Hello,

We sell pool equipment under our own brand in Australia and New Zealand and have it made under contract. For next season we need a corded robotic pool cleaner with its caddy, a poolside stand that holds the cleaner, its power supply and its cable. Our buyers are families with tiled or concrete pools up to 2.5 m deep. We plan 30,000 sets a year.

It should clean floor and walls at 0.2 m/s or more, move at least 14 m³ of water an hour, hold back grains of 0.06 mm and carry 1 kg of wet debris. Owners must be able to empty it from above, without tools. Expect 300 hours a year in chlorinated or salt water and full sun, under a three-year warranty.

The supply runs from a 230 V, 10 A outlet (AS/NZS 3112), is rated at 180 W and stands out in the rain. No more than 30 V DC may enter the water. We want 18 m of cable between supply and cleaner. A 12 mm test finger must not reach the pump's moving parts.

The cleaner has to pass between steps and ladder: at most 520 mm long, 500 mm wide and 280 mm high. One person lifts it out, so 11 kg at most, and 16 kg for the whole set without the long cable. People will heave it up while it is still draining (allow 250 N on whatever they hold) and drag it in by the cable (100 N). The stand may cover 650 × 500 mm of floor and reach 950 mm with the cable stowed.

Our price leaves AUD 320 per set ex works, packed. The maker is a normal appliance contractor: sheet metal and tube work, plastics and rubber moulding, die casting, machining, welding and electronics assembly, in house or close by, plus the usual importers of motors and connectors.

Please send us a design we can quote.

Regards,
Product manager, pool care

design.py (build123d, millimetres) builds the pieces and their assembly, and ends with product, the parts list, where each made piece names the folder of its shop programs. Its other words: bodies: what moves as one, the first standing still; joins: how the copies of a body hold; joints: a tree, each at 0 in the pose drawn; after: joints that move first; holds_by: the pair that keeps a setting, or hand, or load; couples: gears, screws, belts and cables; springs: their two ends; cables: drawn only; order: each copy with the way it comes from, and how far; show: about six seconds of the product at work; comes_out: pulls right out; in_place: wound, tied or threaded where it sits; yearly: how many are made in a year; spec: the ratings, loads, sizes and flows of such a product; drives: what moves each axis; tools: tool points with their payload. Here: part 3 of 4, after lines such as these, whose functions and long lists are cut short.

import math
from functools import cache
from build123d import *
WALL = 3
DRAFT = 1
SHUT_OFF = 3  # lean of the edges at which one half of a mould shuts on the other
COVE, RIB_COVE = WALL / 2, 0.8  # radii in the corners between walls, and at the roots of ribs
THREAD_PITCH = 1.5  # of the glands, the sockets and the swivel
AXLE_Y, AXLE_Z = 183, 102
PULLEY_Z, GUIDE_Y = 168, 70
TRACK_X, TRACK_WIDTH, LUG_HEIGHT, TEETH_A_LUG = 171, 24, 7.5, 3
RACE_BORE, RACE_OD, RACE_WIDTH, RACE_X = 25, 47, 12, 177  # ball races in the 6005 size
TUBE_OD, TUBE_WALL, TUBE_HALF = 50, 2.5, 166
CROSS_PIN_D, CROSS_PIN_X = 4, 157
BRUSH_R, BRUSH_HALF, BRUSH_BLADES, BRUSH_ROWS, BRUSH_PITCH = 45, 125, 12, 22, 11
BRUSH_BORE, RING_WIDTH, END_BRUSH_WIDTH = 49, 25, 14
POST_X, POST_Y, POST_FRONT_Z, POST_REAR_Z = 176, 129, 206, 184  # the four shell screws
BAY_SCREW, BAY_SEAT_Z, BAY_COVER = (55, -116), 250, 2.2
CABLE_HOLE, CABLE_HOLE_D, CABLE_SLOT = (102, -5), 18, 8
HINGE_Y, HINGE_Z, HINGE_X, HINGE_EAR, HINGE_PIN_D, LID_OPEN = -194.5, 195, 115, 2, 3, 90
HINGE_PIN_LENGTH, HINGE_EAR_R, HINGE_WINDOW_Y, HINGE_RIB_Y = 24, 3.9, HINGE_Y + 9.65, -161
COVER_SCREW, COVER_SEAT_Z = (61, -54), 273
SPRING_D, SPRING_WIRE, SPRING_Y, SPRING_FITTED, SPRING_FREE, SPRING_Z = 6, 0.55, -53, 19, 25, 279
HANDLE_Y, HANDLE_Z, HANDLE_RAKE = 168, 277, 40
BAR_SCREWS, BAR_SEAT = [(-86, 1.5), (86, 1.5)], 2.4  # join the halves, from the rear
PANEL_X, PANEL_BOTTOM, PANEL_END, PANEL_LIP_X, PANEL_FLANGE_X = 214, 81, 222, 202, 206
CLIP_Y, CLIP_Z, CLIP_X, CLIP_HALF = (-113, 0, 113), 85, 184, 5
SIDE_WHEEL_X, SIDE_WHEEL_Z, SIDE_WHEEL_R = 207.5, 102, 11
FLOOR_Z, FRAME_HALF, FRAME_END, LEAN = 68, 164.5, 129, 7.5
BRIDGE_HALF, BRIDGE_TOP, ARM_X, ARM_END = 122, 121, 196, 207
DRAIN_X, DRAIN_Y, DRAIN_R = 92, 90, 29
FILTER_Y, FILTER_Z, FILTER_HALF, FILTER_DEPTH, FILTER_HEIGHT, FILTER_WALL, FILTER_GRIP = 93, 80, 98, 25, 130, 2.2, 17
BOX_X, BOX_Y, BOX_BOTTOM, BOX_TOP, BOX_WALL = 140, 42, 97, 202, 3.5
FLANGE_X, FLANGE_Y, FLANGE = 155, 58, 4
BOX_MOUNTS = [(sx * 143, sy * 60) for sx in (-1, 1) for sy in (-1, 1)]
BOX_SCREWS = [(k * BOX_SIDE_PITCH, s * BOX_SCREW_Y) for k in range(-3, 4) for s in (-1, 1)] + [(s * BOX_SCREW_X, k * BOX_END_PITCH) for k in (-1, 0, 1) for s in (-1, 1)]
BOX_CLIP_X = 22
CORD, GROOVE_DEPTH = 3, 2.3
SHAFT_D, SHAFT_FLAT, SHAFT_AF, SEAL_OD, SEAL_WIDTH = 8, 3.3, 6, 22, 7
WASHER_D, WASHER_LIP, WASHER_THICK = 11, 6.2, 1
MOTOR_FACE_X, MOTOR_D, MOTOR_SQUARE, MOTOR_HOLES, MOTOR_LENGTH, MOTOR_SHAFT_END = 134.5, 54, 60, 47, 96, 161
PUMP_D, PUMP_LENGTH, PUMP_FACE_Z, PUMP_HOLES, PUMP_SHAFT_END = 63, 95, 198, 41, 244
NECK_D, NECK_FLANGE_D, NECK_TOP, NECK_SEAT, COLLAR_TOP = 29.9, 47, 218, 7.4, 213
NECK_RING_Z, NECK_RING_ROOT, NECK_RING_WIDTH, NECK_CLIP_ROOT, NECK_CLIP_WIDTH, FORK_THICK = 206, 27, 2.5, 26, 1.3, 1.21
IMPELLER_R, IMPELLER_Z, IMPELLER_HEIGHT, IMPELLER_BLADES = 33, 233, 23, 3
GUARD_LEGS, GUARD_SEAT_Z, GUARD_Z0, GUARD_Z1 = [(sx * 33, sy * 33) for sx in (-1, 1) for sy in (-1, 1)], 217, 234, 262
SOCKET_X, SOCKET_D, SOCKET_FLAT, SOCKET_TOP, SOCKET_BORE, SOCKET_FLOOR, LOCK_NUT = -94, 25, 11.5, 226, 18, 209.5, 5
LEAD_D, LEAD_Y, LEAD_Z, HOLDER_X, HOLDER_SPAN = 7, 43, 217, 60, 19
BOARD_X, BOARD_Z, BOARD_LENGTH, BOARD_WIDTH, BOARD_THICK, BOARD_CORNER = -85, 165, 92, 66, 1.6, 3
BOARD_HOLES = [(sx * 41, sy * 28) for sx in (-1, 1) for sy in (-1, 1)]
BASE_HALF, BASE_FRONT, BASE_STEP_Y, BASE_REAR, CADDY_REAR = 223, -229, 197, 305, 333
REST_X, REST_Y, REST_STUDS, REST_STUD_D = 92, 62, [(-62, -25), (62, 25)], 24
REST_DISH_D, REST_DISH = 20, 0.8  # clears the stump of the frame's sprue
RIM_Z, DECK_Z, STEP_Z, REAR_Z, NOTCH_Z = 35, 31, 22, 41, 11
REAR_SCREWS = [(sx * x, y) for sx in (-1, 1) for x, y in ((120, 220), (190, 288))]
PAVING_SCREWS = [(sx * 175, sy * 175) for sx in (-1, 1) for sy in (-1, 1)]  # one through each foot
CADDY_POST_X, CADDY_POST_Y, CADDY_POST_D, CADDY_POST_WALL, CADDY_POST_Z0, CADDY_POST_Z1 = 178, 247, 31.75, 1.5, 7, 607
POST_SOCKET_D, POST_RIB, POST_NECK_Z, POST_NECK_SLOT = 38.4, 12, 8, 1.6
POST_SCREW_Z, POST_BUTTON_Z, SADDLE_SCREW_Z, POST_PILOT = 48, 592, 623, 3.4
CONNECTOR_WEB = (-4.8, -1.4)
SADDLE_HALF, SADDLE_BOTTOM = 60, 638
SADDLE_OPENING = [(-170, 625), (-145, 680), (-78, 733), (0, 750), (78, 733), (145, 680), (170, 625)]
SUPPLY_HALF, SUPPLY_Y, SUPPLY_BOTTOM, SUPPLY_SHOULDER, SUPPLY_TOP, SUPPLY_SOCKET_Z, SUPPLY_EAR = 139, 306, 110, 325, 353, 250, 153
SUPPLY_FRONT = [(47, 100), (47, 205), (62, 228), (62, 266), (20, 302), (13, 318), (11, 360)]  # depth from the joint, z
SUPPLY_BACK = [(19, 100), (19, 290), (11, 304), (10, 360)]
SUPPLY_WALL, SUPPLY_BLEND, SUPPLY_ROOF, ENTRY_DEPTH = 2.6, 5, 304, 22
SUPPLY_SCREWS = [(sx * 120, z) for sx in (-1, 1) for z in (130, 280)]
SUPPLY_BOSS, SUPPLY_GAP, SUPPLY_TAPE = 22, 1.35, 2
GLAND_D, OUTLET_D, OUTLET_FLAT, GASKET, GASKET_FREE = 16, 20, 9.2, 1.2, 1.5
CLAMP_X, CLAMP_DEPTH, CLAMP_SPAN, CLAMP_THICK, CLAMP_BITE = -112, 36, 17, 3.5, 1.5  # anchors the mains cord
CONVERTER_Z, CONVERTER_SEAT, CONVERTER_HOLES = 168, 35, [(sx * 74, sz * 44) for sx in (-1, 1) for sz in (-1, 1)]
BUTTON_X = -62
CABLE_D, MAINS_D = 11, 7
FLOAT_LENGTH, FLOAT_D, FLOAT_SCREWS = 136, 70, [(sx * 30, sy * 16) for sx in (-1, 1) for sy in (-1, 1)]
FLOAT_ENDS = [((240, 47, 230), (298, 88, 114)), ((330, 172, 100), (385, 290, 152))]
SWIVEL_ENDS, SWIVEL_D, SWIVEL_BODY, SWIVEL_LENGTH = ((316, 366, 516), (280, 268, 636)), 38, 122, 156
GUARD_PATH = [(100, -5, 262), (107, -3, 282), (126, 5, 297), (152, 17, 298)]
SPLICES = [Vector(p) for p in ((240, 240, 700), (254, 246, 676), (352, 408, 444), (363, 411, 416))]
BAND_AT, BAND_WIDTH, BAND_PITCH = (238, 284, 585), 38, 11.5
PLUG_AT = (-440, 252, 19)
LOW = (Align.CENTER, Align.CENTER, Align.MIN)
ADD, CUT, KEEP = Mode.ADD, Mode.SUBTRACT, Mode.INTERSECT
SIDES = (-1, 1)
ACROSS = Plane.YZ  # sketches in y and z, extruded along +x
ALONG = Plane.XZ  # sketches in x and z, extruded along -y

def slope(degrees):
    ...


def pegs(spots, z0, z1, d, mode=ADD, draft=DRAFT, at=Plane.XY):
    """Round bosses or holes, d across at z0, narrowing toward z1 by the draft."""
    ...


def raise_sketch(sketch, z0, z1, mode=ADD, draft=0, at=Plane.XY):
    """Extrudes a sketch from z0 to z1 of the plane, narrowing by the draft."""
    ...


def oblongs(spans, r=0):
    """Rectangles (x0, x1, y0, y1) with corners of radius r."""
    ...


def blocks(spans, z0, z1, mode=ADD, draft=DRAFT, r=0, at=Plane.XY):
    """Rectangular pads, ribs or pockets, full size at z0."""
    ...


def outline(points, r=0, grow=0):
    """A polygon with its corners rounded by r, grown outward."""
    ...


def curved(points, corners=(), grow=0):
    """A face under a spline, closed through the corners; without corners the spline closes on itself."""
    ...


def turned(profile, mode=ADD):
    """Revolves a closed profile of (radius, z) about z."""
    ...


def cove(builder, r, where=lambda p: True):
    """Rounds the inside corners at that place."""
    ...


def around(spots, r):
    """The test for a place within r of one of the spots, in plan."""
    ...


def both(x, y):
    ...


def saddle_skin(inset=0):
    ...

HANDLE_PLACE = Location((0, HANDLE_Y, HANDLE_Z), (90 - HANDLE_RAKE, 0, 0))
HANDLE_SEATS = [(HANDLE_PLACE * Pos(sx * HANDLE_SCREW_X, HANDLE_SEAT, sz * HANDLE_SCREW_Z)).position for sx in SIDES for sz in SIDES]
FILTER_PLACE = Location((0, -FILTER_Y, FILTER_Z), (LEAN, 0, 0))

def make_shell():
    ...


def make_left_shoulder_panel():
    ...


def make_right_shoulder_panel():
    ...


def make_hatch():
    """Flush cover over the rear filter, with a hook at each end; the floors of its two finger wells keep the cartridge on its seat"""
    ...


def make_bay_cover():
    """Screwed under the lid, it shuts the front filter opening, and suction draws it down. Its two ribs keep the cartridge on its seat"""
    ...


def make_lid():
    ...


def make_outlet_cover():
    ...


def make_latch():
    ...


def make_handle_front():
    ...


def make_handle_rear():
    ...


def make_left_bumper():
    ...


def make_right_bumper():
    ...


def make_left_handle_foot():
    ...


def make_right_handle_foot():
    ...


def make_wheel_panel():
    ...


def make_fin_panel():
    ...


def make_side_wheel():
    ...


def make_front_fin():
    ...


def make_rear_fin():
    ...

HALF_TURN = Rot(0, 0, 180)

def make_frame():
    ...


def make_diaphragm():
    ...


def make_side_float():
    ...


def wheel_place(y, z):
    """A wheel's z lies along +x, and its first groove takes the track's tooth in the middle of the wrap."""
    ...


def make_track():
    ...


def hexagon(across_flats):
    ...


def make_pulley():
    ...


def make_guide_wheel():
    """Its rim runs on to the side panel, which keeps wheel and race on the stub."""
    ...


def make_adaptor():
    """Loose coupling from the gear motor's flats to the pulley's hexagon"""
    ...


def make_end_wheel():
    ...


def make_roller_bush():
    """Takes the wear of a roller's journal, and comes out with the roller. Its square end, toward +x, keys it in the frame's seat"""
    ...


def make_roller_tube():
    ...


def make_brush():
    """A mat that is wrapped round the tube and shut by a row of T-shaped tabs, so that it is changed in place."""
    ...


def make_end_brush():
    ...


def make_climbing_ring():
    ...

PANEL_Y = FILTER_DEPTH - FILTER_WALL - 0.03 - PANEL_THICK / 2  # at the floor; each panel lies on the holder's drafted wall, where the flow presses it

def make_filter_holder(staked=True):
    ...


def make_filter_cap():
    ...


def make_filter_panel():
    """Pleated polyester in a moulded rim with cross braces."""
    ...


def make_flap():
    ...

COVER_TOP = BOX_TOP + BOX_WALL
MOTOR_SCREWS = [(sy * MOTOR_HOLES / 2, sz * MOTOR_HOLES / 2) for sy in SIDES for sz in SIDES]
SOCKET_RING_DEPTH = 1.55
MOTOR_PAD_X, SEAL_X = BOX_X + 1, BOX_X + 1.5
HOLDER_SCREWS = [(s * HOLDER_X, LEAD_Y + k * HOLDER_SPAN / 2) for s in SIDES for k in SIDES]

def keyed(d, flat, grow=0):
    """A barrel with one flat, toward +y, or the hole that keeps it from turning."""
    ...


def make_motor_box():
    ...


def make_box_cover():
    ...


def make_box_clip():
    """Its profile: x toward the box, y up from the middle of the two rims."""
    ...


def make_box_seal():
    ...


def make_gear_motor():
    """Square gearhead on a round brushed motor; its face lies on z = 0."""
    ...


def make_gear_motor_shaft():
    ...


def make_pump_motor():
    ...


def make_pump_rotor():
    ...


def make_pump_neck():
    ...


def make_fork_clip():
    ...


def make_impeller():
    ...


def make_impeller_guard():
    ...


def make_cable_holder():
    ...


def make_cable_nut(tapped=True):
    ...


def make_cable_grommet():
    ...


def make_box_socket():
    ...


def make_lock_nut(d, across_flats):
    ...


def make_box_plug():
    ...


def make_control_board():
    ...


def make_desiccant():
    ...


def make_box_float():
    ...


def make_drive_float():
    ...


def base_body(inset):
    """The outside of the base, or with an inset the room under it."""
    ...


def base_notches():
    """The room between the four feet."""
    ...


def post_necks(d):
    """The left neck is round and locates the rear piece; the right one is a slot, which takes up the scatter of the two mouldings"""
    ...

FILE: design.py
def make_caddy_base():
    neck = POST_SOCKET_D + 0.2 - 2 * (REAR_Z - 1 - STEP_Z) * slope(DRAFT)
    with BuildPart() as base:
        add(base_body(0))
        with BuildPart(mode=Mode.PRIVATE) as room:
            add(base_body(WALL))
            # ribs and screw bosses
            blocks([(x - 1.3, x + 1.3, -240, 320) for x in (-150, -50, 50, 150)] + [(-240, 240, y - 1.3, y + 1.3) for y in (-150, -80, 0, 80, 150)], FLOOR_Z, NOTCH_Z + 2, CUT, 0.5)
            blocks([(s * 148.6, s * 151.4, 158, 320) for s in SIDES], RIM_Z, 1, CUT, 0.5)
            pegs(REAR_SCREWS, STEP_Z, 2, 11, CUT)
            pegs(PAVING_SCREWS, DECK_Z, -2, 12, CUT)  # pillars that stand on the paving, so that its screws don't bend the deck
            raise_sketch(post_necks(neck + 5.6), STEP_Z, POST_NECK_Z, CUT, DRAFT)  # necks that hold the foot of each post's socket
        add(room.part, mode=CUT)
        # studs that keep the robot from sliding off
        pegs(REST_STUDS, FLOOR_Z, FLOOR_Z + WALL, REST_STUD_D, draft=5)
        pegs(REST_STUDS, FLOOR_Z - WALL, FLOOR_Z, REST_STUD_D - 2 * WALL, CUT, 5)
        pegs([(0, 0)], FLOOR_Z, FLOOR_Z - REST_DISH, REST_DISH_D, CUT, 70)
        pegs(REAR_SCREWS, STEP_Z, 4, 4, CUT, 0.5)
        pegs(PAVING_SCREWS, DECK_Z, 0, 7, CUT, 0.5)
        raise_sketch(post_necks(neck), STEP_Z, POST_NECK_Z, CUT, DRAFT)
        add(base_notches(), mode=CUT)
    return base.part


def rear_body(inset):
    with BuildPart() as body:
        blocks([(inset - BASE_HALF + 0.7, BASE_HALF - inset - 0.7, 100, CADDY_REAR - inset)], STEP_Z - 12 - inset / WALL, REAR_Z - inset, draft=2, r=36 - inset)
        fillet(body.faces().sort_by(Axis.Z)[-1].edges(), 7 - inset)
        blocks([(-260, 260, BASE_STEP_Y + inset, 400)], 5, 60, KEEP)
        blocks([(inset - SUPPLY_HALF - 8, SUPPLY_HALF + 8 - inset, SUPPLY_Y - 54 + inset, SUPPLY_Y + 25.5 - inset)], 30, 141 if not inset else SUPPLY_BOTTOM - inset, r=12 - inset)
    return body.part


def rear_step():
    """The room for the base's step under the rear piece."""
    with BuildPart() as step:
        blocks([(-260, 260, 170, BASE_REAR + 1.5)], 0, STEP_Z, draft=SHUT_OFF)
    return step.part


def make_caddy_rear():
    posts = both(CADDY_POST_X, CADDY_POST_Y)
    with BuildPart() as rear:
        add(rear_body(0))
        with BuildPart(mode=Mode.PRIVATE) as room:
            add(rear_body(WALL))
            # two pairs of ribs cross at each post's socket; they run to the skirt and stand on the base
            ribs = [(s * CADDY_POST_X + k * POST_RIB - 1.2, s * CADDY_POST_X + k * POST_RIB + 1.2, BASE_STEP_Y, CADDY_REAR) for s in SIDES for k in SIDES]
            ribs += [(s * (SUPPLY_HALF + 8), s * BASE_HALF, CADDY_POST_Y + k * POST_RIB - 1.2, CADDY_POST_Y + k * POST_RIB + 1.2) for s in SIDES for k in SIDES]
            blocks(ribs, REAR_Z, STEP_Z, CUT, 0.5)
        add(room.part, mode=CUT)
        add(rear_step(), mode=CUT)
        # pocket for the supply
        blocks([(-SUPPLY_HALF - 3.5, SUPPLY_HALF + 3.5, SUPPLY_Y - 49.5, SUPPLY_Y + 21)], 142, SUPPLY_BOTTOM, CUT, 0.6, 8)
        blocks([(-12, 12, SUPPLY_Y - 6, SUPPLY_Y + 6)], SUPPLY_BOTTOM, SUPPLY_BOTTOM - WALL, CUT, 0, 4)  # drain
        # sockets for the posts and wells for the screws
        pegs(posts, REAR_Z - 1, 54, POST_SOCKET_D)
        pegs(posts, REAR_Z - 1, CADDY_POST_Z0 - WALL, POST_SOCKET_D)
        pegs(posts, 54, CADDY_POST_Z0, CADDY_POST_D + 0.9, CUT, 0.5)
        pegs(REAR_SCREWS, REAR_Z - 1, STEP_Z, 16)
        pegs(REAR_SCREWS, REAR_Z, STEP_Z + 2.5, 10.8, CUT)
        pegs(REAR_SCREWS, 30, 20, 5.4, CUT, 0)
        for s in SIDES:
            pegs([(CADDY_POST_Y, POST_SCREW_Z)], s * (CADDY_POST_X + 22), s * CADDY_POST_X, POST_PILOT, CUT, 0, ACROSS)
    return rear.part


def make_post():
    with BuildPart() as post:
        with BuildSketch():
            Circle(CADDY_POST_D / 2)
            Circle(CADDY_POST_D / 2 - CADDY_POST_WALL, mode=CUT)
        extrude(amount=CADDY_POST_Z1 - CADDY_POST_Z0)
        pegs([(0, POST_BUTTON_Z - CADDY_POST_Z0)], 20, 0, 3.8, CUT, 0, ALONG)
        for s in SIDES:  # both sides, so that one post serves left and right
            pegs([(0, POST_SCREW_Z - CADDY_POST_Z0)], s * 20, 0, POST_PILOT, CUT, 0, ACROSS)
    return post.part


def make_post_collar():
    """Lies by its weight over the post's socket, and slides up the post to uncover the screw."""
    bore = CADDY_POST_D / 2 + 0.3
    with BuildPart() as collar:
        turned([(28.5, 0), (28, 13), (25, 16.5), (bore + 0.5, 16.5), (bore, 16), (bore, 13.7), (23.6, 13.7), (25.4, 11.6), (25.8, 0)])
    return collar.part


def make_post_connector():
    """Plug between post and saddle"""
    with BuildPart() as plug:
        pegs([(0, 0)], 0, -40, CADDY_POST_D - 2 * CADDY_POST_WALL - 0.35, draft=0.6)
        pegs([(0, 0)], 0, 34, 25.4, draft=0.6)
        pegs([(0, 0)], -40, -WALL, 21.6, CUT)
        pegs([(0, 0)], -WALL, 34, 20, CUT)
        blocks([(-11.2, 11.2, *CONNECTOR_WEB)], 34, -22, draft=0.5)  # web that the screws bite into
        pegs([(0, POST_BUTTON_Z - CADDY_POST_Z1), (0, SADDLE_SCREW_Z - CADDY_POST_Z1)], 20, 0, 2.8, CUT, 0, ALONG)
    return plug.part


def saddle_opening(lift=0):
    with BuildSketch() as plan:
        add(curved([(x, z + lift) for x, z in SADDLE_OPENING], [(170, 600), (-170, 600)]))
        add(oblongs([(-220, 220, 590, SADDLE_BOTTOM + lift)]))
        fillet(plan.vertices().filter_by(lambda v: abs(v.Y - SADDLE_BOTTOM - lift) < 0.1 and abs(v.X) < 200), 14)
    return plan.sketch


def make_saddle():
    posts = both(CADDY_POST_X, 0)
    with BuildPart() as saddle:
        add(saddle_skin())
        raise_sketch(saddle_opening(), -80, 80, CUT, at=ALONG)
        add(saddle_skin(WALL), mode=CUT)
        with BuildPart(mode=Mode.PRIVATE) as inside:
            pegs(posts, 790, CADDY_POST_Z1, 33.4, draft=0.5)
            blocks([(x - 1.3, x + 1.3, -70, 70) for x in (-80, 0, 80)], 830, 775, draft=0.5)  # ribs
            add(saddle_skin(1.5) + Pos(0, 0, 620) * Box(390, 50, 40), mode=KEEP)
        add(inside.part)
        with BuildPart(mode=Mode.PRIVATE) as bores:
            pegs(posts, CADDY_POST_Z1, 790, 25.6, draft=0.5)
            add(saddle_skin(WALL + 0.3) + Pos(0, 0, 620) * Box(390, 50, 40), mode=KEEP)
        add(bores.part, mode=CUT)
        pegs(both(CADDY_POST_X, SADDLE_SCREW_Z), 20, 0, 3.8, CUT, 0, ALONG)
    return saddle.part


# ---------------------------------------------------------------- supply
# Its halves are drawn with x across, y up and z out of the joint toward the front.

def supply_plan(inset=0):
    with BuildSketch() as plan:
        half = SUPPLY_HALF - inset
        with BuildLine():
            Polyline((-half, SUPPLY_SHOULDER - inset), (-half, SUPPLY_BOTTOM + inset), (half, SUPPLY_BOTTOM + inset), (half, SUPPLY_SHOULDER - inset))
            ThreePointArc((half, SUPPLY_SHOULDER - inset), (0, SUPPLY_TOP - inset), (-half, SUPPLY_SHOULDER - inset))
        make_face()
        fillet(plan.vertices().group_by(Axis.Y)[-1], 22 - inset)
        fillet(plan.vertices().group_by(Axis.Y)[0], 10 - inset)
    return plan.sketch


def supply_ears(inset=0):
    """For the mains cord and the socket."""
    return oblongs([(inset - SUPPLY_EAR, SUPPLY_EAR - inset, SUPPLY_SOCKET_Z - 21 + inset, SUPPLY_SOCKET_Z + 21 - inset)], 4 - inset / 2)


@cache
def supply_body(way, inset=0):
    """The front (1) or the back (-1) half; with an inset, the room inside."""
    profile, ear = (SUPPLY_FRONT, ENTRY_DEPTH + 20) if way > 0 else (SUPPLY_BACK, 10)
    joint = -way * inset / WALL
    with BuildPart() as body:
        raise_sketch(supply_plan(inset), joint, way * 70, draft=DRAFT)
        raise_sketch(outline([(z, way * depth) for depth, z in profile] + [(profile[-1][1], -way * 30), (100, -way * 30)], 12, -inset), -160, 160, KEEP, at=ACROSS)
        rim = [edge for edge in body.edges() if min(way * v.Z for v in edge.vertices()) > 1 and not edge.is_interior and (edge.geom_type != GeomType.LINE or abs(edge.center().X) > 1 or edge.center().Y < SUPPLY_BOTTOM + 10)]
        fillet(rim, SUPPLY_BLEND - inset)
        with BuildPart(mode=Mode.PRIVATE) as ears:
            raise_sketch(supply_ears(inset), joint, way * (ear - inset), draft=DRAFT)
            if not inset:
                fillet(ears.faces().sort_by(Axis.Z)[-1 if way > 0 else 0].edges(), 2.5)
        add(ears.part)
        # hand hole, and the two slots beside it
        blocks([(-49 - inset, 49 + inset, 312 - inset, 337 + inset)], way * 22, -way * 2, CUT, r=5 + inset)
        blocks([(s * 97 - 4 - inset, s * 97 + 4 + inset, 311 - inset, 327 + inset) for s in SIDES], way * 22, -way * 2, CUT, r=3 + inset)
    return body.part


# Gland (-1) and socket (1) stand square on the drafted ends of the front half's ears, so that the joint runs past them.
ENTRIES = {s: Location((s * (SUPPLY_EAR - ENTRY_DEPTH * slope(DRAFT)), SUPPLY_SOCKET_Z, ENTRY_DEPTH), (0, s * (90 - DRAFT), 0)) for s in SIDES}
CLAMP_SCREWS, CLAMP_SEAT = [(CLAMP_X, SUPPLY_SOCKET_Z + s * CLAMP_SPAN / 2) for s in SIDES], CLAMP_DEPTH - (MAINS_D - CLAMP_BITE) / 2
CONVERTER_MOUNTS = [(x, CONVERTER_Z + z) for x, z in CONVERTER_HOLES]
BUTTON_PLACE = Location((BUTTON_X, (SUPPLY_FRONT[3][1] + SUPPLY_FRONT[4][1]) / 2, (SUPPLY_FRONT[3][0] + SUPPLY_FRONT[4][0]) / 2),
                        (-math.degrees(math.atan2(SUPPLY_FRONT[3][0] - SUPPLY_FRONT[4][0], SUPPLY_FRONT[4][1] - SUPPLY_FRONT[3][1])), 0, 0))


def entry_holes():
    """A round hole for the gland, and one with a flat for the socket."""
    at = Plane((0, SUPPLY_SOCKET_Z, ENTRY_DEPTH), (0, 0, -1), (1, 0, 0))
    with BuildPart() as holes:
        pegs([(0, 0)], 5 - SUPPLY_EAR, -SUPPLY_EAR - 20, GLAND_D + 0.3, draft=0, at=at)
        raise_sketch(keyed(OUTLET_D, OUTLET_FLAT, 0.15), SUPPLY_EAR - 5, SUPPLY_EAR + 20, at=at)
    return holes.part


def supply_shell(way):
    """A hollow half, with the rib that shuts the case under the handle."""
    with BuildPart() as half:
        add(supply_body(way))
        add(supply_body(way, SUPPLY_WALL), mode=CUT)
        with BuildPart(mode=Mode.PRIVATE) as roof:
            blocks([(-SUPPLY_HALF, SUPPLY_HALF, SUPPLY_ROOF - SUPPLY_WALL - 0.4, SUPPLY_ROOF + 0.4)], way * 22, 0)
            add(supply_body(way, 1.3), mode=KEEP)
        add(roof.part)
        # radii along the rib, round the hand hole and its slots, and inside and round the ears
        cove(half, SUPPLY_WALL / 2, lambda p: SUPPLY_ROOF - 4 < p.Y < SUPPLY_ROOF + 1)
        cove(half, SUPPLY_WALL / 2, lambda p: p.Y > SUPPLY_ROOF + 3)
        cove(half, 1, lambda p: abs(p.X) > SUPPLY_HALF + 5 and abs(p.Y - SUPPLY_SOCKET_Z) < 19.5 and way * p.Z > 5)
        cove(half, SUPPLY_WALL / 2, lambda p: abs(abs(p.X) - SUPPLY_HALF) < 1 and abs(p.Y - SUPPLY_SOCKET_Z) < 22)
    return half.part


def make_supply_front():
    """Carries all the wiring: converter, cord clamp, gland, socket and button."""
    with BuildPart() as front:
        add(supply_shell(1))
        split(bisect_by=Plane.XY.offset(SUPPLY_GAP))  # room for the foam gasket; the bosses set the gap
        add(entry_holes(), mode=CUT)
        with BuildPart(mode=Mode.PRIVATE) as bosses:
            pegs(SUPPLY_SCREWS, 60, SUPPLY_BOSS, 10)
            pegs(CONVERTER_MOUNTS, 60, CONVERTER_SEAT, 7.4)
            pegs(CLAMP_SCREWS, 62, CLAMP_SEAT, 8.8)
            blocks([(CLAMP_X - 1.3, CLAMP_X + 1.3, CLAMP_SCREWS[0][1], CLAMP_SCREWS[1][1])], 62, CLAMP_SEAT + MAINS_D - CLAMP_BITE, draft=0.6)  # bites into the cord
            add(supply_body(1, 1.3), mode=KEEP)
        add(bosses.part)
        cove(front, RIB_COVE, around(SUPPLY_SCREWS + CONVERTER_MOUNTS, 10))
        with BuildPart(mode=Mode.PRIVATE) as cores:  # each boss is cored down to the wall
            for spots, seat, d in ((SUPPLY_SCREWS, SUPPLY_BOSS, 3.5), (CONVERTER_MOUNTS, CONVERTER_SEAT, 2.4), (CLAMP_SCREWS, CLAMP_SEAT, 2.9)):
                pegs(spots, seat, 62, d, draft=0.5)
            add(supply_body(1, SUPPLY_WALL), mode=KEEP)
        add(cores.part, mode=CUT)
        pegs([(BUTTON_X, BUTTON_PLACE.position.Y)], 60, 25, 6, CUT, 0)  # for the button's leads
    return front.part


def make_supply_back():
    with BuildPart() as back:
        add(supply_shell(-1))
        # wells for the screws and their sealing washers
        pegs(SUPPLY_SCREWS, -17, SUPPLY_BOSS, WASHER_D + 7)
        pegs(SUPPLY_SCREWS, -19.5, SUPPLY_BOSS - SUPPLY_WALL, WASHER_D + 2.2, CUT)
        cove(back, RIB_COVE, around(SUPPLY_SCREWS, 10))
        pegs(SUPPLY_SCREWS, 0, SUPPLY_BOSS, 4.6, CUT, 0)
    return back.part


def make_case_seal():
    """One closed loop of foam on the front half's rim, squeezed by a third"""
    with BuildPart() as seal:
        with BuildSketch(Plane.XY.offset(SUPPLY_GAP)):
            for inset, mode in ((0.05, ADD), (SUPPLY_WALL, CUT)):
                add((supply_plan(inset) + supply_ears(inset)) & oblongs([(-160, 160, 100, SUPPLY_ROOF - inset)]), mode=mode)
        extrude(amount=-SUPPLY_TAPE)
    return seal.part


def make_cord_clamp():
    with BuildPart() as clamp:
        blocks([(-4, 4, -CLAMP_SPAN / 2 - 4.5, CLAMP_SPAN / 2 + 4.5)], 0, -CLAMP_THICK, draft=0, r=3)
        pegs([(0, s * CLAMP_SPAN / 2) for s in SIDES], 0, -CLAMP_THICK, 3.8, CUT, 0)
    return clamp.part


def make_button():
    """Sealed membrane key."""
    with BuildPart() as key:
        blocks([(-23, 23, -21, 21)], 0, 1.5, draft=0, r=6)
        blocks([(-16, 16, -15, 15)], 1.5, 1, CUT, 0, 3)
        pegs([(0, 0)], 1, 2.4, 21, draft=30)
    return key.part


# ---------------------------------------------------------------- floating cable

def float_body(inset):
    """Half an egg along x, above z = 0."""
    with BuildPart() as egg:
        with BuildSketch():
            Ellipse(FLOAT_LENGTH / 2 - inset, FLOAT_D / 2 - inset)
            split(bisect_by=Plane.XZ)
        revolve(axis=Axis.X)
        add(Rot(90, 0, 0) * egg.part, mode=Mode.REPLACE)
        split(bisect_by=Plane.XY)
    return egg.part


def make_float_half():
    wells, bosses = [p for p in FLOAT_SCREWS if p[1] > 0], [p for p in FLOAT_SCREWS if p[1] < 0]
    with BuildPart() as half:
        add(float_body(0))
        add(float_body(2.2), mode=CUT)
        with BuildPart(mode=Mode.PRIVATE) as inside:
            pegs(wells, 35, 0, 10.6, draft=0.6)
            pegs(bosses, 35, 0, 7, draft=0.6)
            add(float_body(1.1), mode=KEEP)
        add(inside.part)
        pegs(wells, 35, 2, 6.8, CUT, 0.6)
        pegs(wells, 3, 0, 3.2, CUT, 0)
        pegs(bosses, 0, 20, 2.45, CUT, 0.5)
        pegs([(0, 0)], -80, 80, CABLE_D - 0.4, CUT, 0, ACROSS)
    return half.part


def make_float_core():
    """Foam that fills a float's half"""
    with BuildPart() as core:
        add(float_body(2.05))
        blocks([(-57, 57, -40, 40)], 0, 40, KEEP)
        blocks([(x - 5.8, x + 5.8, math.copysign(10, y), math.copysign(50, y)) for x, y in FLOAT_SCREWS], 0, 35, CUT, 0, 3)
        pegs([(0, 0)], -80, 80, CABLE_D + 0.4, CUT, 0, ACROSS)
    return core.part


SPINDLE_D, SPINDLE_SEAL, SWIVEL_BORE, SWIVEL_STEP, SLIP_RING_Z = 15, 26, 33.2, 104, 52
SPINDLE_BORE, SPINDLE_FLANGE_D, SPINDLE_FOOT, SPINDLE_SHOULDER, SPINDLE_TOP, SPINDLE_THREAD = 7.9, 29, SWIVEL_STEP - 3.2, SWIVEL_STEP - 0.2, SWIVEL_BODY + 20, 8
SPINDLE_NECK, SPINDLE_LEDGE, RING_HEIGHT = 14, SWIVEL_BODY + 0.2, 9  # the nut clamps the ring on the ledge, clear of the housing
SPINDLE_CORD, SPINDLE_RING_ROOT, SPINDLE_GROOVE, NUT_SEAT_D, NUT_SEAT = 1.5, 12, 2, 14.3, 3.2  # an O-ring behind the thread seals the spindle in the nut's mouth
SPINDLE_GROOVE_Z = SPINDLE_TOP - SPINDLE_THREAD - SPINDLE_GROOVE
GROMMET_D, GROMMET_LENGTH, GROMMET_SEAT = 12.8, 7.5, 15.5  # the grommet grows longer as it is pressed in
FERRULE_D, FERRULE_LENGTH, FERRULE_FLANGE_D, FERRULE_FLANGE = 8.3, 9, 11.6, 0.8
CAP_HEIGHT, CAP_THREAD_D, CAP_THREAD_END, CAP_RING_ROOT, CAP_GROOVE_Z, CAP_GROOVE = 12, 35, 25, 32, 13, 3
HOUSING_MOUTH, HOUSING_THREAD_Z, HOUSING_THREAD = CAP_HEIGHT + 0.3, 17, 11
NUT_HEIGHT = SWIVEL_LENGTH - SPINDLE_LEDGE - RING_HEIGHT
NUT_END_WALL, NUT_THREAD = 3, SPINDLE_THREAD + 1
NUT_GROMMET_Z = SWIVEL_LENGTH - NUT_END_WALL - GROMMET_LENGTH


def make_swivel_housing(tapped=True):
    r, bore, ledge, seat = SWIVEL_D / 2, SWIVEL_BORE / 2, SLIP_RING_Z + 3, CAP_THREAD_D / 2 + 0.1
    with BuildPart() as housing:
        turned([(seat + 0.4, HOUSING_MOUTH), (r + 0.6, HOUSING_MOUTH), (r - 0.8, SWIVEL_STEP + 1), (SPINDLE_SEAL / 2 + 2.8, SWIVEL_STEP + 9), (SPINDLE_D / 2 + 4.5, SWIVEL_BODY - 3), (SPINDLE_D / 2 + 3.5, SWIVEL_BODY), (SPINDLE_D / 2 + 0.15, SWIVEL_BODY),
                (SPINDLE_D / 2 + 0.15, SWIVEL_BODY - 5), (SPINDLE_SEAL / 2 - 1.5, SWIVEL_STEP + 7.3), (SPINDLE_SEAL / 2, SWIVEL_STEP + 7.3), (SPINDLE_SEAL / 2, SWIVEL_STEP), (bore - 1.85, SWIVEL_STEP), (bore - 1.4, ledge), (bore - 0.45, ledge),
                (bore - 0.05, HOUSING_THREAD_Z), (seat, HOUSING_THREAD_Z), (seat, HOUSING_MOUTH + 0.7)])
        if tapped:
            pegs([(0, 0)], HOUSING_THREAD_Z, HOUSING_THREAD_Z + HOUSING_THREAD, CAP_THREAD_D, CUT, 0)
            pegs([(0, 0)], HOUSING_THREAD_Z, HOUSING_THREAD_Z + HOUSING_THREAD + 3, CAP_THREAD_D - THREAD_PITCH, CUT, 0)
    return housing.part


def make_swivel_cap(threaded=True):
    """Screwed in on an O-ring; its long spigot clamps the slip ring's flange on the housing's ledge."""
    r, bore, seat, major, top = SWIVEL_D / 2, SWIVEL_BORE / 2, GROMMET_D / 2, CAP_THREAD_D / 2, 3 + GROMMET_SEAT
    groove = [(major, CAP_GROOVE_Z), (CAP_RING_ROOT / 2, CAP_GROOVE_Z), (CAP_RING_ROOT / 2, CAP_GROOVE_Z + CAP_GROOVE), (major, CAP_GROOVE_Z + CAP_GROOVE)]
    thread = [(major, CAP_HEIGHT), *groove, (major, CAP_THREAD_END - 1), (major - 1, CAP_THREAD_END)] if threaded else [(major + 0.35, CAP_HEIGHT), (major + 0.2, CAP_THREAD_END)]
    with BuildPart() as cap:
        turned([(LEAD_D / 2 + 0.2, 0), (r - 5, 0), (r - 0.2, 5), (r, CAP_HEIGHT), *thread, (bore - 0.3, CAP_THREAD_END), (bore - 0.6, SLIP_RING_Z), (bore - 2.1, SLIP_RING_Z), (bore - 2.55, 6), (r - 6, 3),
                (seat + 2.2, 3), (seat + 1.9, top), (seat - 0.15, top), (seat - 0.35, 3), (LEAD_D / 2 + 0.2, 3)])
        with BuildSketch(mode=Mode.PRIVATE) as flutes:
            with PolarLocations(r + 1.4, 8):
                Circle(3.5)
        raise_sketch(flutes.sketch, 0, 9.5, CUT, DRAFT)
    return cap.part


def make_swivel_spindle():
    r, neck, root = SPINDLE_D / 2, SPINDLE_NECK / 2, SPINDLE_RING_ROOT / 2
    groove = [(neck, SPINDLE_GROOVE_Z), (root, SPINDLE_GROOVE_Z), (root, SPINDLE_GROOVE_Z + SPINDLE_GROOVE), (neck, SPINDLE_GROOVE_Z + SPINDLE_GROOVE)]
    with BuildPart() as spindle:
        turned([(SPINDLE_BORE / 2, SPINDLE_FOOT), (SPINDLE_FLANGE_D / 2, SPINDLE_FOOT), (SPINDLE_FLANGE_D / 2, SPINDLE_SHOULDER), (r, SPINDLE_SHOULDER),
                (r, SPINDLE_LEDGE), (neck, SPINDLE_LEDGE), *groove, (neck, SPINDLE_TOP - 1), (neck - 1, SPINDLE_TOP), (SPINDLE_BORE / 2, SPINDLE_TOP)])
        pegs([(0, 0)], SPINDLE_TOP, SPINDLE_TOP - FERRULE_LENGTH - 0.5, FERRULE_D + 0.2, CUT, 0)
    return spindle.part


def make_ferrule():
    """Crimped on a lead behind its grommet. A pull on the cable draws its flange onto the grommet, and so goes through cap, housing, spindle and nut, past the slip ring"""
    with BuildPart() as ferrule:
        pegs([(0, 0)], 0, FERRULE_FLANGE, FERRULE_FLANGE_D, draft=0)
        pegs([(0, 0)], FERRULE_FLANGE, FERRULE_FLANGE + FERRULE_LENGTH, FERRULE_D, draft=0)
        pegs([(0, 0)], 0, FERRULE_FLANGE + FERRULE_LENGTH, LEAD_D - 0.6, CUT, 0)
    return ferrule.part


def make_swivel_ring():
    r, top = SPINDLE_NECK / 2 + 0.1, RING_HEIGHT
    with BuildPart() as ring:
        turned([(r, 0), (14.5, 0), (14.2, top), (12, top), (11.9, 2.6), (r + 2.5, 2.6), (r + 2.4, top), (r + 0.1, top)])
    return ring.part


def make_swivel_nut(tapped=True):
    r, top, core, seat = SPINDLE_NECK / 2, NUT_HEIGHT, (SPINDLE_NECK - THREAD_PITCH) / 2, NUT_SEAT_D / 2
    with BuildPart() as nut:
        turned([(seat + 0.4, 0), (r + 3, 0), (r + 2.6, top - 2), (r + 1, top), (LEAD_D / 2, top), (LEAD_D / 2, top - NUT_END_WALL), (core - 0.3, top - NUT_END_WALL), (core - 0.05, NUT_SEAT), (seat, NUT_SEAT), (seat, 0.7)])
        if tapped:
            pegs([(0, 0)], NUT_SEAT, NUT_SEAT + NUT_THREAD, SPINDLE_NECK, CUT, 0)
            pegs([(0, 0)], NUT_SEAT, NUT_SEAT + NUT_THREAD + 3, 2 * core, CUT, 0)
        with BuildSketch(mode=Mode.PRIVATE) as ribs:
            with PolarLocations(r + 3.4, 6):
                Rectangle(4, 2.4)
        raise_sketch(ribs.sketch, 0, top - 4, draft=DRAFT)
    return nut.part


def make_swivel_grommet():
    """Seals the lead, in the cap and in the nut"""
    with BuildPart() as grommet:
        add(make_sleeve(LEAD_D - 0.6, GROMMET_D, GROMMET_LENGTH))
    return grommet.part


def make_slip_ring():
    with BuildPart() as case:
        pegs([(0, 0)], 0, 3, 32, draft=0)
        pegs([(0, 0)], 3, 42, 22, draft=0)
        pegs([(0, 0)], 42, 12, 8.1, CUT, 0)
    return case.part


def make_slip_ring_rotor():
    with BuildPart() as rotor:
        pegs([(0, 0)], 12.1, SWIVEL_STEP + 4 - SLIP_RING_Z, SPINDLE_BORE + 0.08, draft=0)
    return rotor.part


def guard_axis():
    return Edge.make_spline([Vector(p) for p in GUARD_PATH])


def make_cable_tail():
    """The stretch of floating cable between the shell and the swivel's splice, straight where the floats clamp it."""
    ways = [(Vector(end) - Vector(start)).normalized() for start, end in FLOAT_ENDS]
    (a, b), (c, d) = ([(Vector(start) + Vector(end)) / 2 + way * s * (FLOAT_LENGTH / 2 + 1) for s in SIDES] for (start, end), way in zip(FLOAT_ENDS, ways))
    with BuildPart() as tail:
        with BuildLine() as path:
            add(guard_axis())
            Spline(GUARD_PATH[-1], (200, 32, 278), a, tangents=(guard_axis() % 1, ways[0]))
            Line(a, b)
            Spline(b, (314, 128, 86), c, tangents=ways)
            Line(c, d)
            Spline(d, (408, 345, 196), (405, 398, 290), SPLICES[3], tangents=(ways[1], SPLICES[2] - SPLICES[3]))
        with BuildSketch(Plane(GUARD_PATH[0], z_dir=guard_axis() % 0)):
            Circle(CABLE_D / 2)
        sweep(path=path.wire())
        # moulded-on bush that snaps into the shell's hole
        pegs([CABLE_HOLE], 267.4, 263.5, CABLE_HOLE_D + 2.4, draft=25)
        pegs([CABLE_HOLE], 267, 273, CABLE_HOLE_D, draft=0)
        pegs([CABLE_HOLE], 272.6, 274.5, CABLE_HOLE_D + 4, draft=0)
        add(make_bend_guard(), mode=CUT)
    return tail.part


def make_bend_guard():
    """Open stainless coil round the cable where it leaves the shell. Its first turn is moulded into the cable's bush"""
    axis, turns = guard_axis().trim(0.11, 1), 11
    points = []
    for k in range(turns * 8 + 1):
        t = k / (turns * 8)
        side = (axis % t).cross(Vector(-0.3, 1, 0)).normalized()
        points.append(axis @ t + (side * math.cos(k * math.pi / 4) + (axis % t).cross(side) * math.sin(k * math.pi / 4)) * (CABLE_D / 2 + 1))
    with BuildPart() as guard:
        with BuildLine() as wire:
            Spline(*points)
        with BuildSketch(Plane(wire.line @ 0, z_dir=wire.line % 0)):
            Circle(0.8)
        sweep(is_frenet=True)
    return guard.part


def make_cable_band():
    """Drawn tight round the coil's turns, which lie three deep and four wide."""
    with BuildPart() as band:
        with BuildSketch():
            for d, mode in ((CABLE_D + 1, ADD), (CABLE_D, CUT)):
                RectangleRounded(2 * BAND_PITCH + d, 3 * BAND_PITCH + d, d / 2, mode=mode)
        extrude(amount=BAND_WIDTH / 2, both=True)
    return band.part


def make_converter():
    """Open-frame switch-mode supply: board, heat sinks, transformer and capacitors."""
    with BuildPart() as unit:
        blocks([(-80, 80, -50, 50)], 0, 1.6, draft=0, r=2)
        blocks([(-30, 30, 36, 42), (-30, 30, -42, -36)], 1.6, 34, draft=0)
        blocks([(-18, 18, -17, 17)], 1.6, 31, draft=0, r=2)
        pegs([(-45, 12), (-45, -14)], 1.6, 32, 22, draft=0)
        pegs([(42, y) for y in (-16, 0, 16)], 1.6, 24, 12.5, draft=0)
        blocks([(s * 64, s * 74, 8, 30) for s in SIDES], 1.6, 13, draft=0)
        pegs(CONVERTER_HOLES, 0, 1.6, 3.3, CUT, 0)
    return unit.part


def make_supply_socket():
    """Round panel socket with three poles and a flat on its thread; its gasket lies under z = 0."""
    with BuildPart() as socket:
        turned([(0, -13), (8, -13), (8, -10), (0, -10)])
        raise_sketch(keyed(OUTLET_D, OUTLET_FLAT), -10, 0)
        turned([(0, 0), (14, 0), (14, 3), (10, 3), (10, 12), (7, 12), (7, 3), (0, 3)])
    return socket.part


def make_supply_plug():
    with BuildPart() as plug:
        turned([(0, 3.2), (6.9, 3.2), (6.9, 12), (10, 12), (10, 4), (14, 4), (14, 20), (12, 22), (12, 36), (8, 52), (CABLE_D / 2, 52), (CABLE_D / 2, 40), (0, 40)])
        with PolarLocations(14, 10):
            with Locations((0, 0, 5)):
                Box(1.6, 2.4, 14, align=LOW)
    return plug.part


def make_cord_grip():
    """Screw gland, whose dome nut closes its seal on the cord and runs on as a bend sleeve; its gasket lies under z = 0."""
    bore = MAINS_D / 2
    with BuildPart() as grip:
        raise_sketch(hexagon(20), 0, 4.5)
        turned([(0, -10), (GLAND_D / 2, -10), (GLAND_D / 2, 5.5), (9.5, 5.5), (9.5, 14), (6, 19), (5, 34), (0, 34)])
        turned([(0, -10), (bore + 1, -10), (bore + 1, 5), (bore - 0.4, 7), (bore - 0.4, 14), (bore, 16), (bore, 34), (0, 34)], CUT)
    return grip.part


PLUG_PINS = [(-6.86, 3.96, -30, 17.06), (6.86, 3.96, 30, 17.06), (0, -10.31, 0, 19.94)]  # across, up, turn, length


def make_mains_plug():
    """Moulded plug of type I (AS/NZS 3112): flat pins 6.35 x 1.6, the live ones 7.92 from the middle and set at 30 degrees; its cord leaves along +x."""
    ribs = [point for k in range(4) for point in ((8 - k / 3, 34 + 4 * k), (6.6 - k / 3, 34.4 + 4 * k), (6.6 - k / 3, 35.6 + 4 * k), (7.9 - k / 3, 36 + 4 * k))]
    with BuildPart() as plug:
        with BuildSketch():
            with BuildLine():
                Polyline((0, 0), (0, 20.5), (1.5, 22), (7, 22))
                Spline((7, 22), (19, 16), (30, 8.4), tangents=((1, 0), (1, -0.15)))
                Polyline((30, 8.4), *[(x, r) for r, x in ribs], (52, 6.5), (53, 8.5), (57, 8.5), (58, 6), (58, MAINS_D / 2), (45, MAINS_D / 2), (45, 0), (0, 0))
            make_face()
        revolve(axis=Axis.X)
        blocks([(-1, 60, -30, 30)], -PLUG_AT[2], PLUG_AT[2], KEEP, 0)
        for y, z, angle, length in PLUG_PINS:
            with BuildSketch(ACROSS):
                with Locations((y, z)):
                    Rectangle(1.6, 6.35, rotation=angle)
            extrude(amount=-length)
    return plug.part


# ---------------------------------------------------------------- standard parts

def pan_screw(d, length, head, height, tip):
    with BuildPart() as screw:
        turned([(0, -length), (d / 2 - min(tip, d * 0.4), -length), (d / 2, tip - length), (d / 2, 0), (head / 2, 0), (head / 2, height * 0.5), (head / 3, height), (0, height)])
        with Locations((0, 0, height)):
            for angle in (0, 90):
                Box(head * 0.5, d * 0.2, height * 1.1, rotation=(0, 0, angle), mode=CUT)
    return screw.part


@cache
def make_tapping_screw(d, length):
    return pan_screw(d, length, 1.9 * d, 0.83 * d, 0.8 * d)


@cache
def make_machine_screw(d, length):
    head, height = {3: (5.6, 2.4), 4: (8, 3.1)}[d]
    return pan_screw(d, length, head, height, 0.12 * d)


@cache
def make_sleeve(bore, outside, width):
    with BuildPart() as sleeve:
        with BuildSketch():
            Circle(outside / 2)
            if bore:
                Circle(bore / 2, mode=CUT)
        extrude(amount=width)
    return sleeve.part


def make_race_inner():
    """Inner ring with the open row of balls."""
    with BuildPart() as ring:
        add(make_sleeve(RACE_BORE, 32, RACE_WIDTH))
        with Locations((0, 0, RACE_WIDTH / 2)):
            with PolarLocations(18, 10):
                Sphere(3, rotation=(0, 0, 180))
    return ring.part


def make_race_outer():
    with BuildPart() as ring:
        turned([(20, 0), (RACE_OD / 2, 0), (RACE_OD / 2, RACE_WIDTH), (20, RACE_WIDTH), (20, 8.4), (21.05, 7), (21.05, 5), (20, 3.6)])
    return ring.part


@cache
def make_shaft_seal(d, outside):
    """Two lips, with grease between them."""
    r, h, w = d / 2, (outside - d) / 2, SEAL_WIDTH
    ring = [(0.93, 0), (1, 0.1), (1, 0.9), (0.93, 1), (0.76, 1), (0.72, 0.95), (0.72, 0.28)]
    lip = [(0.3, 0.28), (0.25, 0.42), (0.3, 0.56), (0.3, 0.76), (0.36, 0.8), (0.36, 0.88), (0.3, 0.95), (0.23, 0.95), (0, 0.72), (0.2, 0.4), (0.2, 0.28), (0, 0.1), (0.03, 0.04), (0.2, 0.12), (0.24, 0)]
    with BuildPart() as seal:
        turned([(r + a * h, b * w) for a, b in ring] + [(r + a * w, b * w) for a, b in lip])
    return seal.part


def make_o_ring(bore, cord=2):
    with BuildPart() as ring:
        Torus((bore + cord) / 2, cord / 2)
    return ring.part


def make_hinge_pin():
    """Plain ends for the lid to turn on; the ridges of its grooved middle third lock in the shell's ear."""
    r, end = HINGE_PIN_D / 2, HINGE_PIN_LENGTH / 2
    half = [(r + 0.05, HINGE_EAR), (r, end / 3), (r, end - 0.5), (r - 0.3, end), (0, end)]
    with BuildPart() as pin:
        turned(half + [(radius, -z) for radius, z in half[::-1]])
    return pin.part


def make_latch_spring():
    return make_sleeve(SPRING_D - 2 * SPRING_WIRE, SPRING_D, SPRING_FITTED)


# ---------------------------------------------------------------- places

def facing(point, way):
    return Plane(point, z_dir=way).location


def along(start, end):
    """x runs from start to end, with the origin half way; z lies level."""
    way = (Vector(end) - Vector(start)).normalized()
    return Plane((Vector(start) + Vector(end)) / 2, x_dir=way, z_dir=way.cross(Vector(0, 0, 1))).location


FLIP = Rot(180, 0, 0)
BOTH_SIDES = (Location(), HALF_TURN)
STUBS = [turn * wheel_place(0, PULLEY_Z) for turn in BOTH_SIDES] + [turn * Pos(0, y, PULLEY_Z) * ACROSS.location for turn in BOTH_SIDES for y in (-GUIDE_Y, GUIDE_Y)]
ROLLERS = [wheel_place(s * AXLE_Y, AXLE_Z) for s in SIDES]
ROLLER_ENDS = [place * end for place in ROLLERS for end in (Location(), FLIP)]
BUSHES = [Plane((0, s * AXLE_Y, AXLE_Z), (0, s, 0), (k, 0, 0)).location for s in SIDES for k in (1, -1)]
FILTERS = [turn * FILTER_PLACE for turn in BOTH_SIDES]

MOTOR_PLACE = Pos(MOTOR_FACE_X, 0, PULLEY_Z) * ACROSS.location
SUPPLY_PLACE = Location((0, SUPPLY_Y, 0), (90, 0, 0))
GLAND, SUPPLY_SOCKET = (SUPPLY_PLACE * ENTRIES[s] * Pos(0, 0, GASKET) for s in SIDES)
UNDER_FLANGE = Pos(0, 0, (GASKET_FREE - GASKET) / 2) * FLIP
BEHIND_WALL = Pos(0, 0, -GASKET - SUPPLY_WALL - 0.02) * FLIP
WASHERS = [facing((MOTOR_PAD_X, y, PULLEY_Z + z), (1, 0, 0)) for y, z in MOTOR_SCREWS] + [SUPPLY_PLACE * Pos(x, z, SUPPLY_BOSS - SUPPLY_WALL) * FLIP for x, z in SUPPLY_SCREWS]
POSTS = [Pos(x, y) for x, y in both(CADDY_POST_X, CADDY_POST_Y)]
FLOATS = [along(*ends) for ends in FLOAT_ENDS]
FLOAT_HALVES = [place * half for place in FLOATS for half in (Location(), FLIP)]
SWIVEL_WAY = (Vector(SWIVEL_ENDS[1]) - Vector(SWIVEL_ENDS[0])).normalized()
SWIVEL = facing(SWIVEL_ENDS[0], SWIVEL_WAY)
PLUG_PLACE = Location(PLUG_AT, (0, 0, 8))
DOWN_LEGS = Vector(0, -math.sin(math.radians(HANDLE_RAKE)), -math.cos(math.radians(HANDLE_RAKE)))
OUT_OF_HANDLE = Vector(0, DOWN_LEGS.Z, -DOWN_LEGS.Y)
UP_FILTER = Plane(FILTER_PLACE).z_dir

if __name__ == "__main__":
    post, collar, connector, track, pulley, guide, inner, outer = make_post(), make_post_collar(), make_post_connector(), make_track(), make_pulley(), make_guide_wheel(), make_race_inner(), make_race_outer()
    tube, end_wheel, brush, end_brush, ring, diaphragm, side_float = make_roller_tube(), make_end_wheel(), make_brush(), make_end_brush(), make_climbing_ring(), make_diaphragm(), make_side_float()
    holder, cap, panel, flap, clip, strap, grommet = make_filter_holder(), make_filter_cap(), make_filter_panel(), make_flap(), make_box_clip(), make_cable_holder(), make_swivel_grommet()
    bush, hinge_pin, ferrule, washer, lip = make_roller_bush(), make_hinge_pin(), make_ferrule(), make_sleeve(WASHER_LIP, WASHER_D, WASHER_THICK), make_sleeve(4, WASHER_LIP, WASHER_THICK + 0.3)
    float_half, float_core, tapping, machine = make_float_half(), make_float_core(), make_tapping_screw, make_machine_screw
    assembly = Compound(children=[
        Location() * make_caddy_base(),  # Caddy base-1
        Location() * make_caddy_rear(),  # Caddy rear-1
        *[Pos(x, y, STEP_Z + 2.5) * tapping(4.8, 19) for x, y in REAR_SCREWS],  # Caddy screw
        *[place * Pos(0, 0, CADDY_POST_Z0) * post for place in POSTS],  # Post
        *[facing((s * (CADDY_POST_X + 19.1), CADDY_POST_Y, POST_SCREW_Z), (s, 0, 0)) * tapping(4.2, 13) for s in SIDES],  # Post screw
        *[place * Pos(0, 0, REAR_Z) * collar for place in POSTS],  # Post collar
        *[place * Pos(0, 0, CADDY_POST_Z1) * connector for place in POSTS],  # Post connector
        *[place * facing((0, -CADDY_POST_D / 2, POST_BUTTON_Z), (0, -1, 0)) * tapping(3.5, 19) for place in POSTS],  # Connector screw
        Pos(0, CADDY_POST_Y) * make_saddle(),  # Saddle-1
        *[place * facing((0, -15.27, SADDLE_SCREW_Z), (0, -1, 0)) * tapping(3.5, 19) for place in POSTS],  # Saddle screw
        Location() * make_frame(),  # Frame-1
        *[Pos(-s * DRAIN_X, s * DRAIN_Y, FLOOR_Z) * diaphragm for s in SIDES],  # Diaphragm
        Location() * make_motor_box(),  # Motor box-1
        facing((SEAL_X - 1, 0, PULLEY_Z), (1, 0, 0)) * make_shaft_seal(SHAFT_D, SEAL_OD),  # Shaft seal-1
        Pos(0, 0, NECK_TOP - NECK_SEAT) * make_shaft_seal(SHAFT_D, SEAL_OD),  # Shaft seal-2
        MOTOR_PLACE * make_gear_motor(),  # Gear motor-1
        MOTOR_PLACE * Rot(0, 0, 90) * make_gear_motor_shaft(),  # Gear motor shaft-1
        *[place * washer for place in WASHERS],  # Sealing washer
        *[place * Pos(0, 0, -0.15) * lip for place in WASHERS],  # Washer lip
        *[place * Pos(0, 0, WASHER_THICK) * machine(4, 12) for place in WASHERS[:4]],  # Motor screw
        Pos(BOARD_X, 0, BOARD_Z) * make_control_board(),  # Control board-1
        *[Pos(BOARD_X + x, y, BOARD_Z + BOARD_THICK) * tapping(2.9, 9.5) for x, y in BOARD_HOLES],  # Board screw
        Pos(85, 0, BOX_BOTTOM + BOX_WALL) * make_desiccant(),  # Desiccant-1
        Pos(0, 0, BOX_TOP - GROOVE_DEPTH + CORD / 2) * make_box_seal(),  # Box seal-1
        Location() * make_box_cover(),  # Box cover-1
        Pos(0, 0, PUMP_FACE_Z) * make_pump_motor(),  # Pump motor-1
        Pos(0, 0, PUMP_FACE_Z) * make_pump_rotor(),  # Pump rotor-1
        Location() * make_pump_neck(),  # Pump neck-1
        *[Pos(x, y, BOX_TOP) * machine(3, 10) for x, y in both(PUMP_HOLES / 2, 0)],  # Neck screw
        Pos(0, 0, NECK_RING_Z + NECK_RING_WIDTH / 2) * make_o_ring(NECK_RING_ROOT),  # Neck ring-1
        Pos(0, 0, COLLAR_TOP) * make_fork_clip(),  # Fork clip-1
        *[Pos(x, y, COVER_TOP) * tapping(3.5, 13) for x, y in BOX_SCREWS],  # Box screw
        *[turn * Location((x, -FLANGE_Y - 0.1, (BOX_TOP - FLANGE + COVER_TOP) / 2)) * ACROSS.location * clip for turn in BOTH_SIDES for x in (-BOX_CLIP_X, BOX_CLIP_X)],  # Box clip
        Pos(SOCKET_X, 0, 0) * make_box_socket(),  # Box socket-1
        Pos(SOCKET_X, 0, BOX_TOP + SOCKET_RING_DEPTH / 2) * make_o_ring(SOCKET_D),  # Socket ring-1
        Pos(SOCKET_X, 0, SOCKET_FLOOR) * make_lock_nut(SOCKET_D, 32),  # Lock nut-1
        Pos(SOCKET_X, 0, SOCKET_FLOOR) * make_box_plug(),  # Box plug-1
        Pos(SOCKET_X, 0, SOCKET_TOP) * make_cable_grommet(),  # Cable grommet-1
        Pos(SOCKET_X, 0, SOCKET_TOP + 1) * make_cable_nut(),  # Cable nut-1
        *[Pos(s * HOLDER_X, LEAD_Y, LEAD_Z) * strap for s in SIDES],  # Cable holder
        *[Pos(x, y, LEAD_Z + 2.5) * tapping(4.8, 13) for x, y in HOLDER_SCREWS],  # Holder screw
        Location() * make_impeller(),  # Impeller-1
        Pos(0, 0, IMPELLER_Z + IMPELLER_HEIGHT) * machine(4, 25),  # Impeller screw-1
        Location() * make_impeller_guard(),  # Impeller guard-1
        *[Pos(x, y, GUARD_SEAT_Z + 2.5) * tapping(4.8, 13) for x, y in GUARD_LEGS],  # Guard screw
        *[Pos(x, y, COVER_TOP) * tapping(4.8, 19) for x, y in BOX_MOUNTS],  # Mount screw
        Location() * make_box_float(),  # Box float-1
        Location() * make_drive_float(),  # Drive float-1
        STUBS[0] * make_adaptor(),  # Adaptor-1
        *[place * Pos(0, 0, RACE_X) * inner for place in STUBS],  # Race inner
        *[place * Pos(0, 0, RACE_X) * outer for place in STUBS],  # Race outer
        *[place * pulley for place in STUBS[:2]],  # Pulley
        *[place * guide for place in STUBS[2:]],  # Guide wheel
        *[turn * Pos(TRACK_X, 0, 0) * ACROSS.location * track for turn in BOTH_SIDES],  # Track
        *[turn * Pos(FRAME_HALF + 3, (BRIDGE_HALF + 3.2) / 2, (CLIP_Z + BRIDGE_TOP) / 2) * ACROSS.location * side_float for turn in BOTH_SIDES],  # Side float
        *[place * tube for place in ROLLERS],  # Roller tube
        *[place * Pos(-TUBE_OD / 2, 0, CROSS_PIN_X) * ACROSS.location * make_sleeve(2.4, CROSS_PIN_D + 0.1, TUBE_OD) for place in ROLLER_ENDS],  # Cross pin
        *[place * end_wheel for place in ROLLER_ENDS],  # End wheel
        *[place * bush for place in BUSHES],  # Roller bush
        *[place * brush for place in ROLLERS],  # Brush
        *[place * Pos(0, 0, BRUSH_HALF) * ring for place in ROLLER_ENDS],  # Climbing ring
        *[place * Pos(0, 0, BRUSH_HALF + RING_WIDTH) * end_brush for place in ROLLER_ENDS],  # End brush
        Location() * make_wheel_panel(),  # Wheel panel-1
        facing((SIDE_WHEEL_X, 0, SIDE_WHEEL_Z), (0, 1, 0)) * make_side_wheel(),  # Side wheel-1
        HALF_TURN * make_fin_panel(),  # Fin panel-1
        HALF_TURN * make_front_fin(),  # Front fin-1
        HALF_TURN * make_rear_fin(),  # Rear fin-1
        *[turn * facing((PANEL_FLANGE_X, y, PULLEY_Z), (1, 0, 0)) * tapping(4.2, 19) for turn in BOTH_SIDES for y in (-GUIDE_Y, GUIDE_Y)],  # Panel screw
        *[place * holder for place in FILTERS],  # Filter holder
        *[place * Pos(0, 0, FILTER_WALL) * flap for place in FILTERS],  # Flap
        *[place * Pos(0, s * PANEL_Y, FILTER_WALL + 0.03) * Rot(-s * 0.5, 0, 0) * panel for place in FILTERS for s in SIDES],  # Filter panel
        *[place * Pos(0, 0, FILTER_HEIGHT) * cap for place in FILTERS],  # Filter cap
        Location() * make_shell(),  # Shell-1
        Location() * make_left_shoulder_panel(),  # Left shoulder panel-1
        Location() * make_right_shoulder_panel(),  # Right shoulder panel-1
        *[Pos(x, y, z) * tapping(4.8, 19) for y, z in ((-POST_Y, POST_FRONT_Z + 4.5), (POST_Y, POST_REAR_Z + 2.5)) for x in (-POST_X, POST_X)],  # Shell screw
        Location() * make_hatch(),  # Hatch-1
        Location() * make_left_handle_foot(),  # Left handle foot-1
        Location() * make_right_handle_foot(),  # Right handle foot-1
        HANDLE_PLACE * make_handle_front(),  # Handle front-1
        HANDLE_PLACE * make_handle_rear(),  # Handle rear-1
        HANDLE_PLACE * make_left_bumper(),  # Left bumper-1
        HANDLE_PLACE * make_right_bumper(),  # Right bumper-1
        *[HANDLE_PLACE * Pos(x, y, -BAR_SEAT) * FLIP * tapping(3.5, 13) for x, y in BAR_SCREWS],  # Bar screw
        *[facing(seat + DOWN_LEGS * WALL, DOWN_LEGS) * tapping(4.8, 19) for seat in HANDLE_SEATS],  # Handle screw
        Location() * make_latch(),  # Latch-1
        facing((0, SPRING_Y, SPRING_Z), (0, -1, 0)) * make_latch_spring(),  # Latch spring-1
        Location() * make_outlet_cover(),  # Outlet cover-1
        *[Pos(x, y, COVER_SEAT_Z + 2.2) * tapping(4.2, 13) for x, y in both(*COVER_SCREW)],  # Cover screw
        Location() * make_lid(),  # Lid-1
        Location() * make_bay_cover(),  # Bay cover-1
        *[Pos(x, y, BAY_SEAT_Z - BAY_COVER) * FLIP * tapping(3.5, 13) for x, y in both(*BAY_SCREW)],  # Bay screw
        *[facing((s * HINGE_X, HINGE_Y, HINGE_Z), (s, 0, 0)) * hinge_pin for s in SIDES],  # Hinge pin
        Location() * make_cable_tail(),  # Cable tail-1
        Location() * make_bend_guard(),  # Bend guard-1
        *[place * float_half for place in FLOAT_HALVES],  # Float half
        *[place * float_core for place in FLOAT_HALVES],  # Float core
        *[place * Pos(x, y, 2) * tapping(2.9, 13) for place in FLOAT_HALVES for x, y in FLOAT_SCREWS if y > 0],  # Float screw
        SWIVEL * make_swivel_housing(),  # Swivel housing-1
        SWIVEL * Pos(0, 0, SWIVEL_STEP + 0.3) * make_shaft_seal(SPINDLE_D, SPINDLE_SEAL),  # Swivel seal-1
        SWIVEL * make_swivel_spindle(),  # Swivel spindle-1
        SWIVEL * Pos(0, 0, SLIP_RING_Z) * make_slip_ring(),  # Slip ring-1
        SWIVEL * Pos(0, 0, SLIP_RING_Z) * make_slip_ring_rotor(),  # Slip ring rotor-1
        SWIVEL * make_swivel_cap(),  # Swivel cap-1
        SWIVEL * Pos(0, 0, CAP_GROOVE_Z + CAP_GROOVE / 2) * make_o_ring(CAP_RING_ROOT),  # Cap ring-1
        SWIVEL * Pos(0, 0, SPINDLE_LEDGE) * make_swivel_ring(),  # Swivel ring-1
        SWIVEL * Pos(0, 0, SPINDLE_GROOVE_Z + SPINDLE_GROOVE / 2) * make_o_ring(SPINDLE_RING_ROOT, SPINDLE_CORD),  # Spindle ring-1
        SWIVEL * Pos(0, 0, SPINDLE_LEDGE + RING_HEIGHT) * make_swivel_nut(),  # Swivel nut-1
        *[SWIVEL * Pos(0, 0, z) * grommet for z in (3, NUT_GROMMET_Z)],  # Swivel grommet
        *[SWIVEL * place * ferrule for place in (Pos(0, 0, 3 + GROMMET_LENGTH), Pos(0, 0, NUT_GROMMET_Z) * FLIP)],  # Ferrule
        Pos(*BAND_AT) * make_cable_band(),  # Cable band-1
        SUPPLY_PLACE * make_supply_back(),  # Supply back-1
        SUPPLY_PLACE * make_supply_front(),  # Supply front-1
        SUPPLY_PLACE * Pos(0, CONVERTER_Z, CONVERTER_SEAT) * Rot(0, 180, 0) * make_converter(),  # Converter-1
        *[SUPPLY_PLACE * Pos(x, z, CONVERTER_SEAT - 1.6) * FLIP * tapping(2.9, 9.5) for x, z in CONVERTER_MOUNTS],  # Converter screw
        SUPPLY_SOCKET * make_supply_socket(),  # Supply socket-1
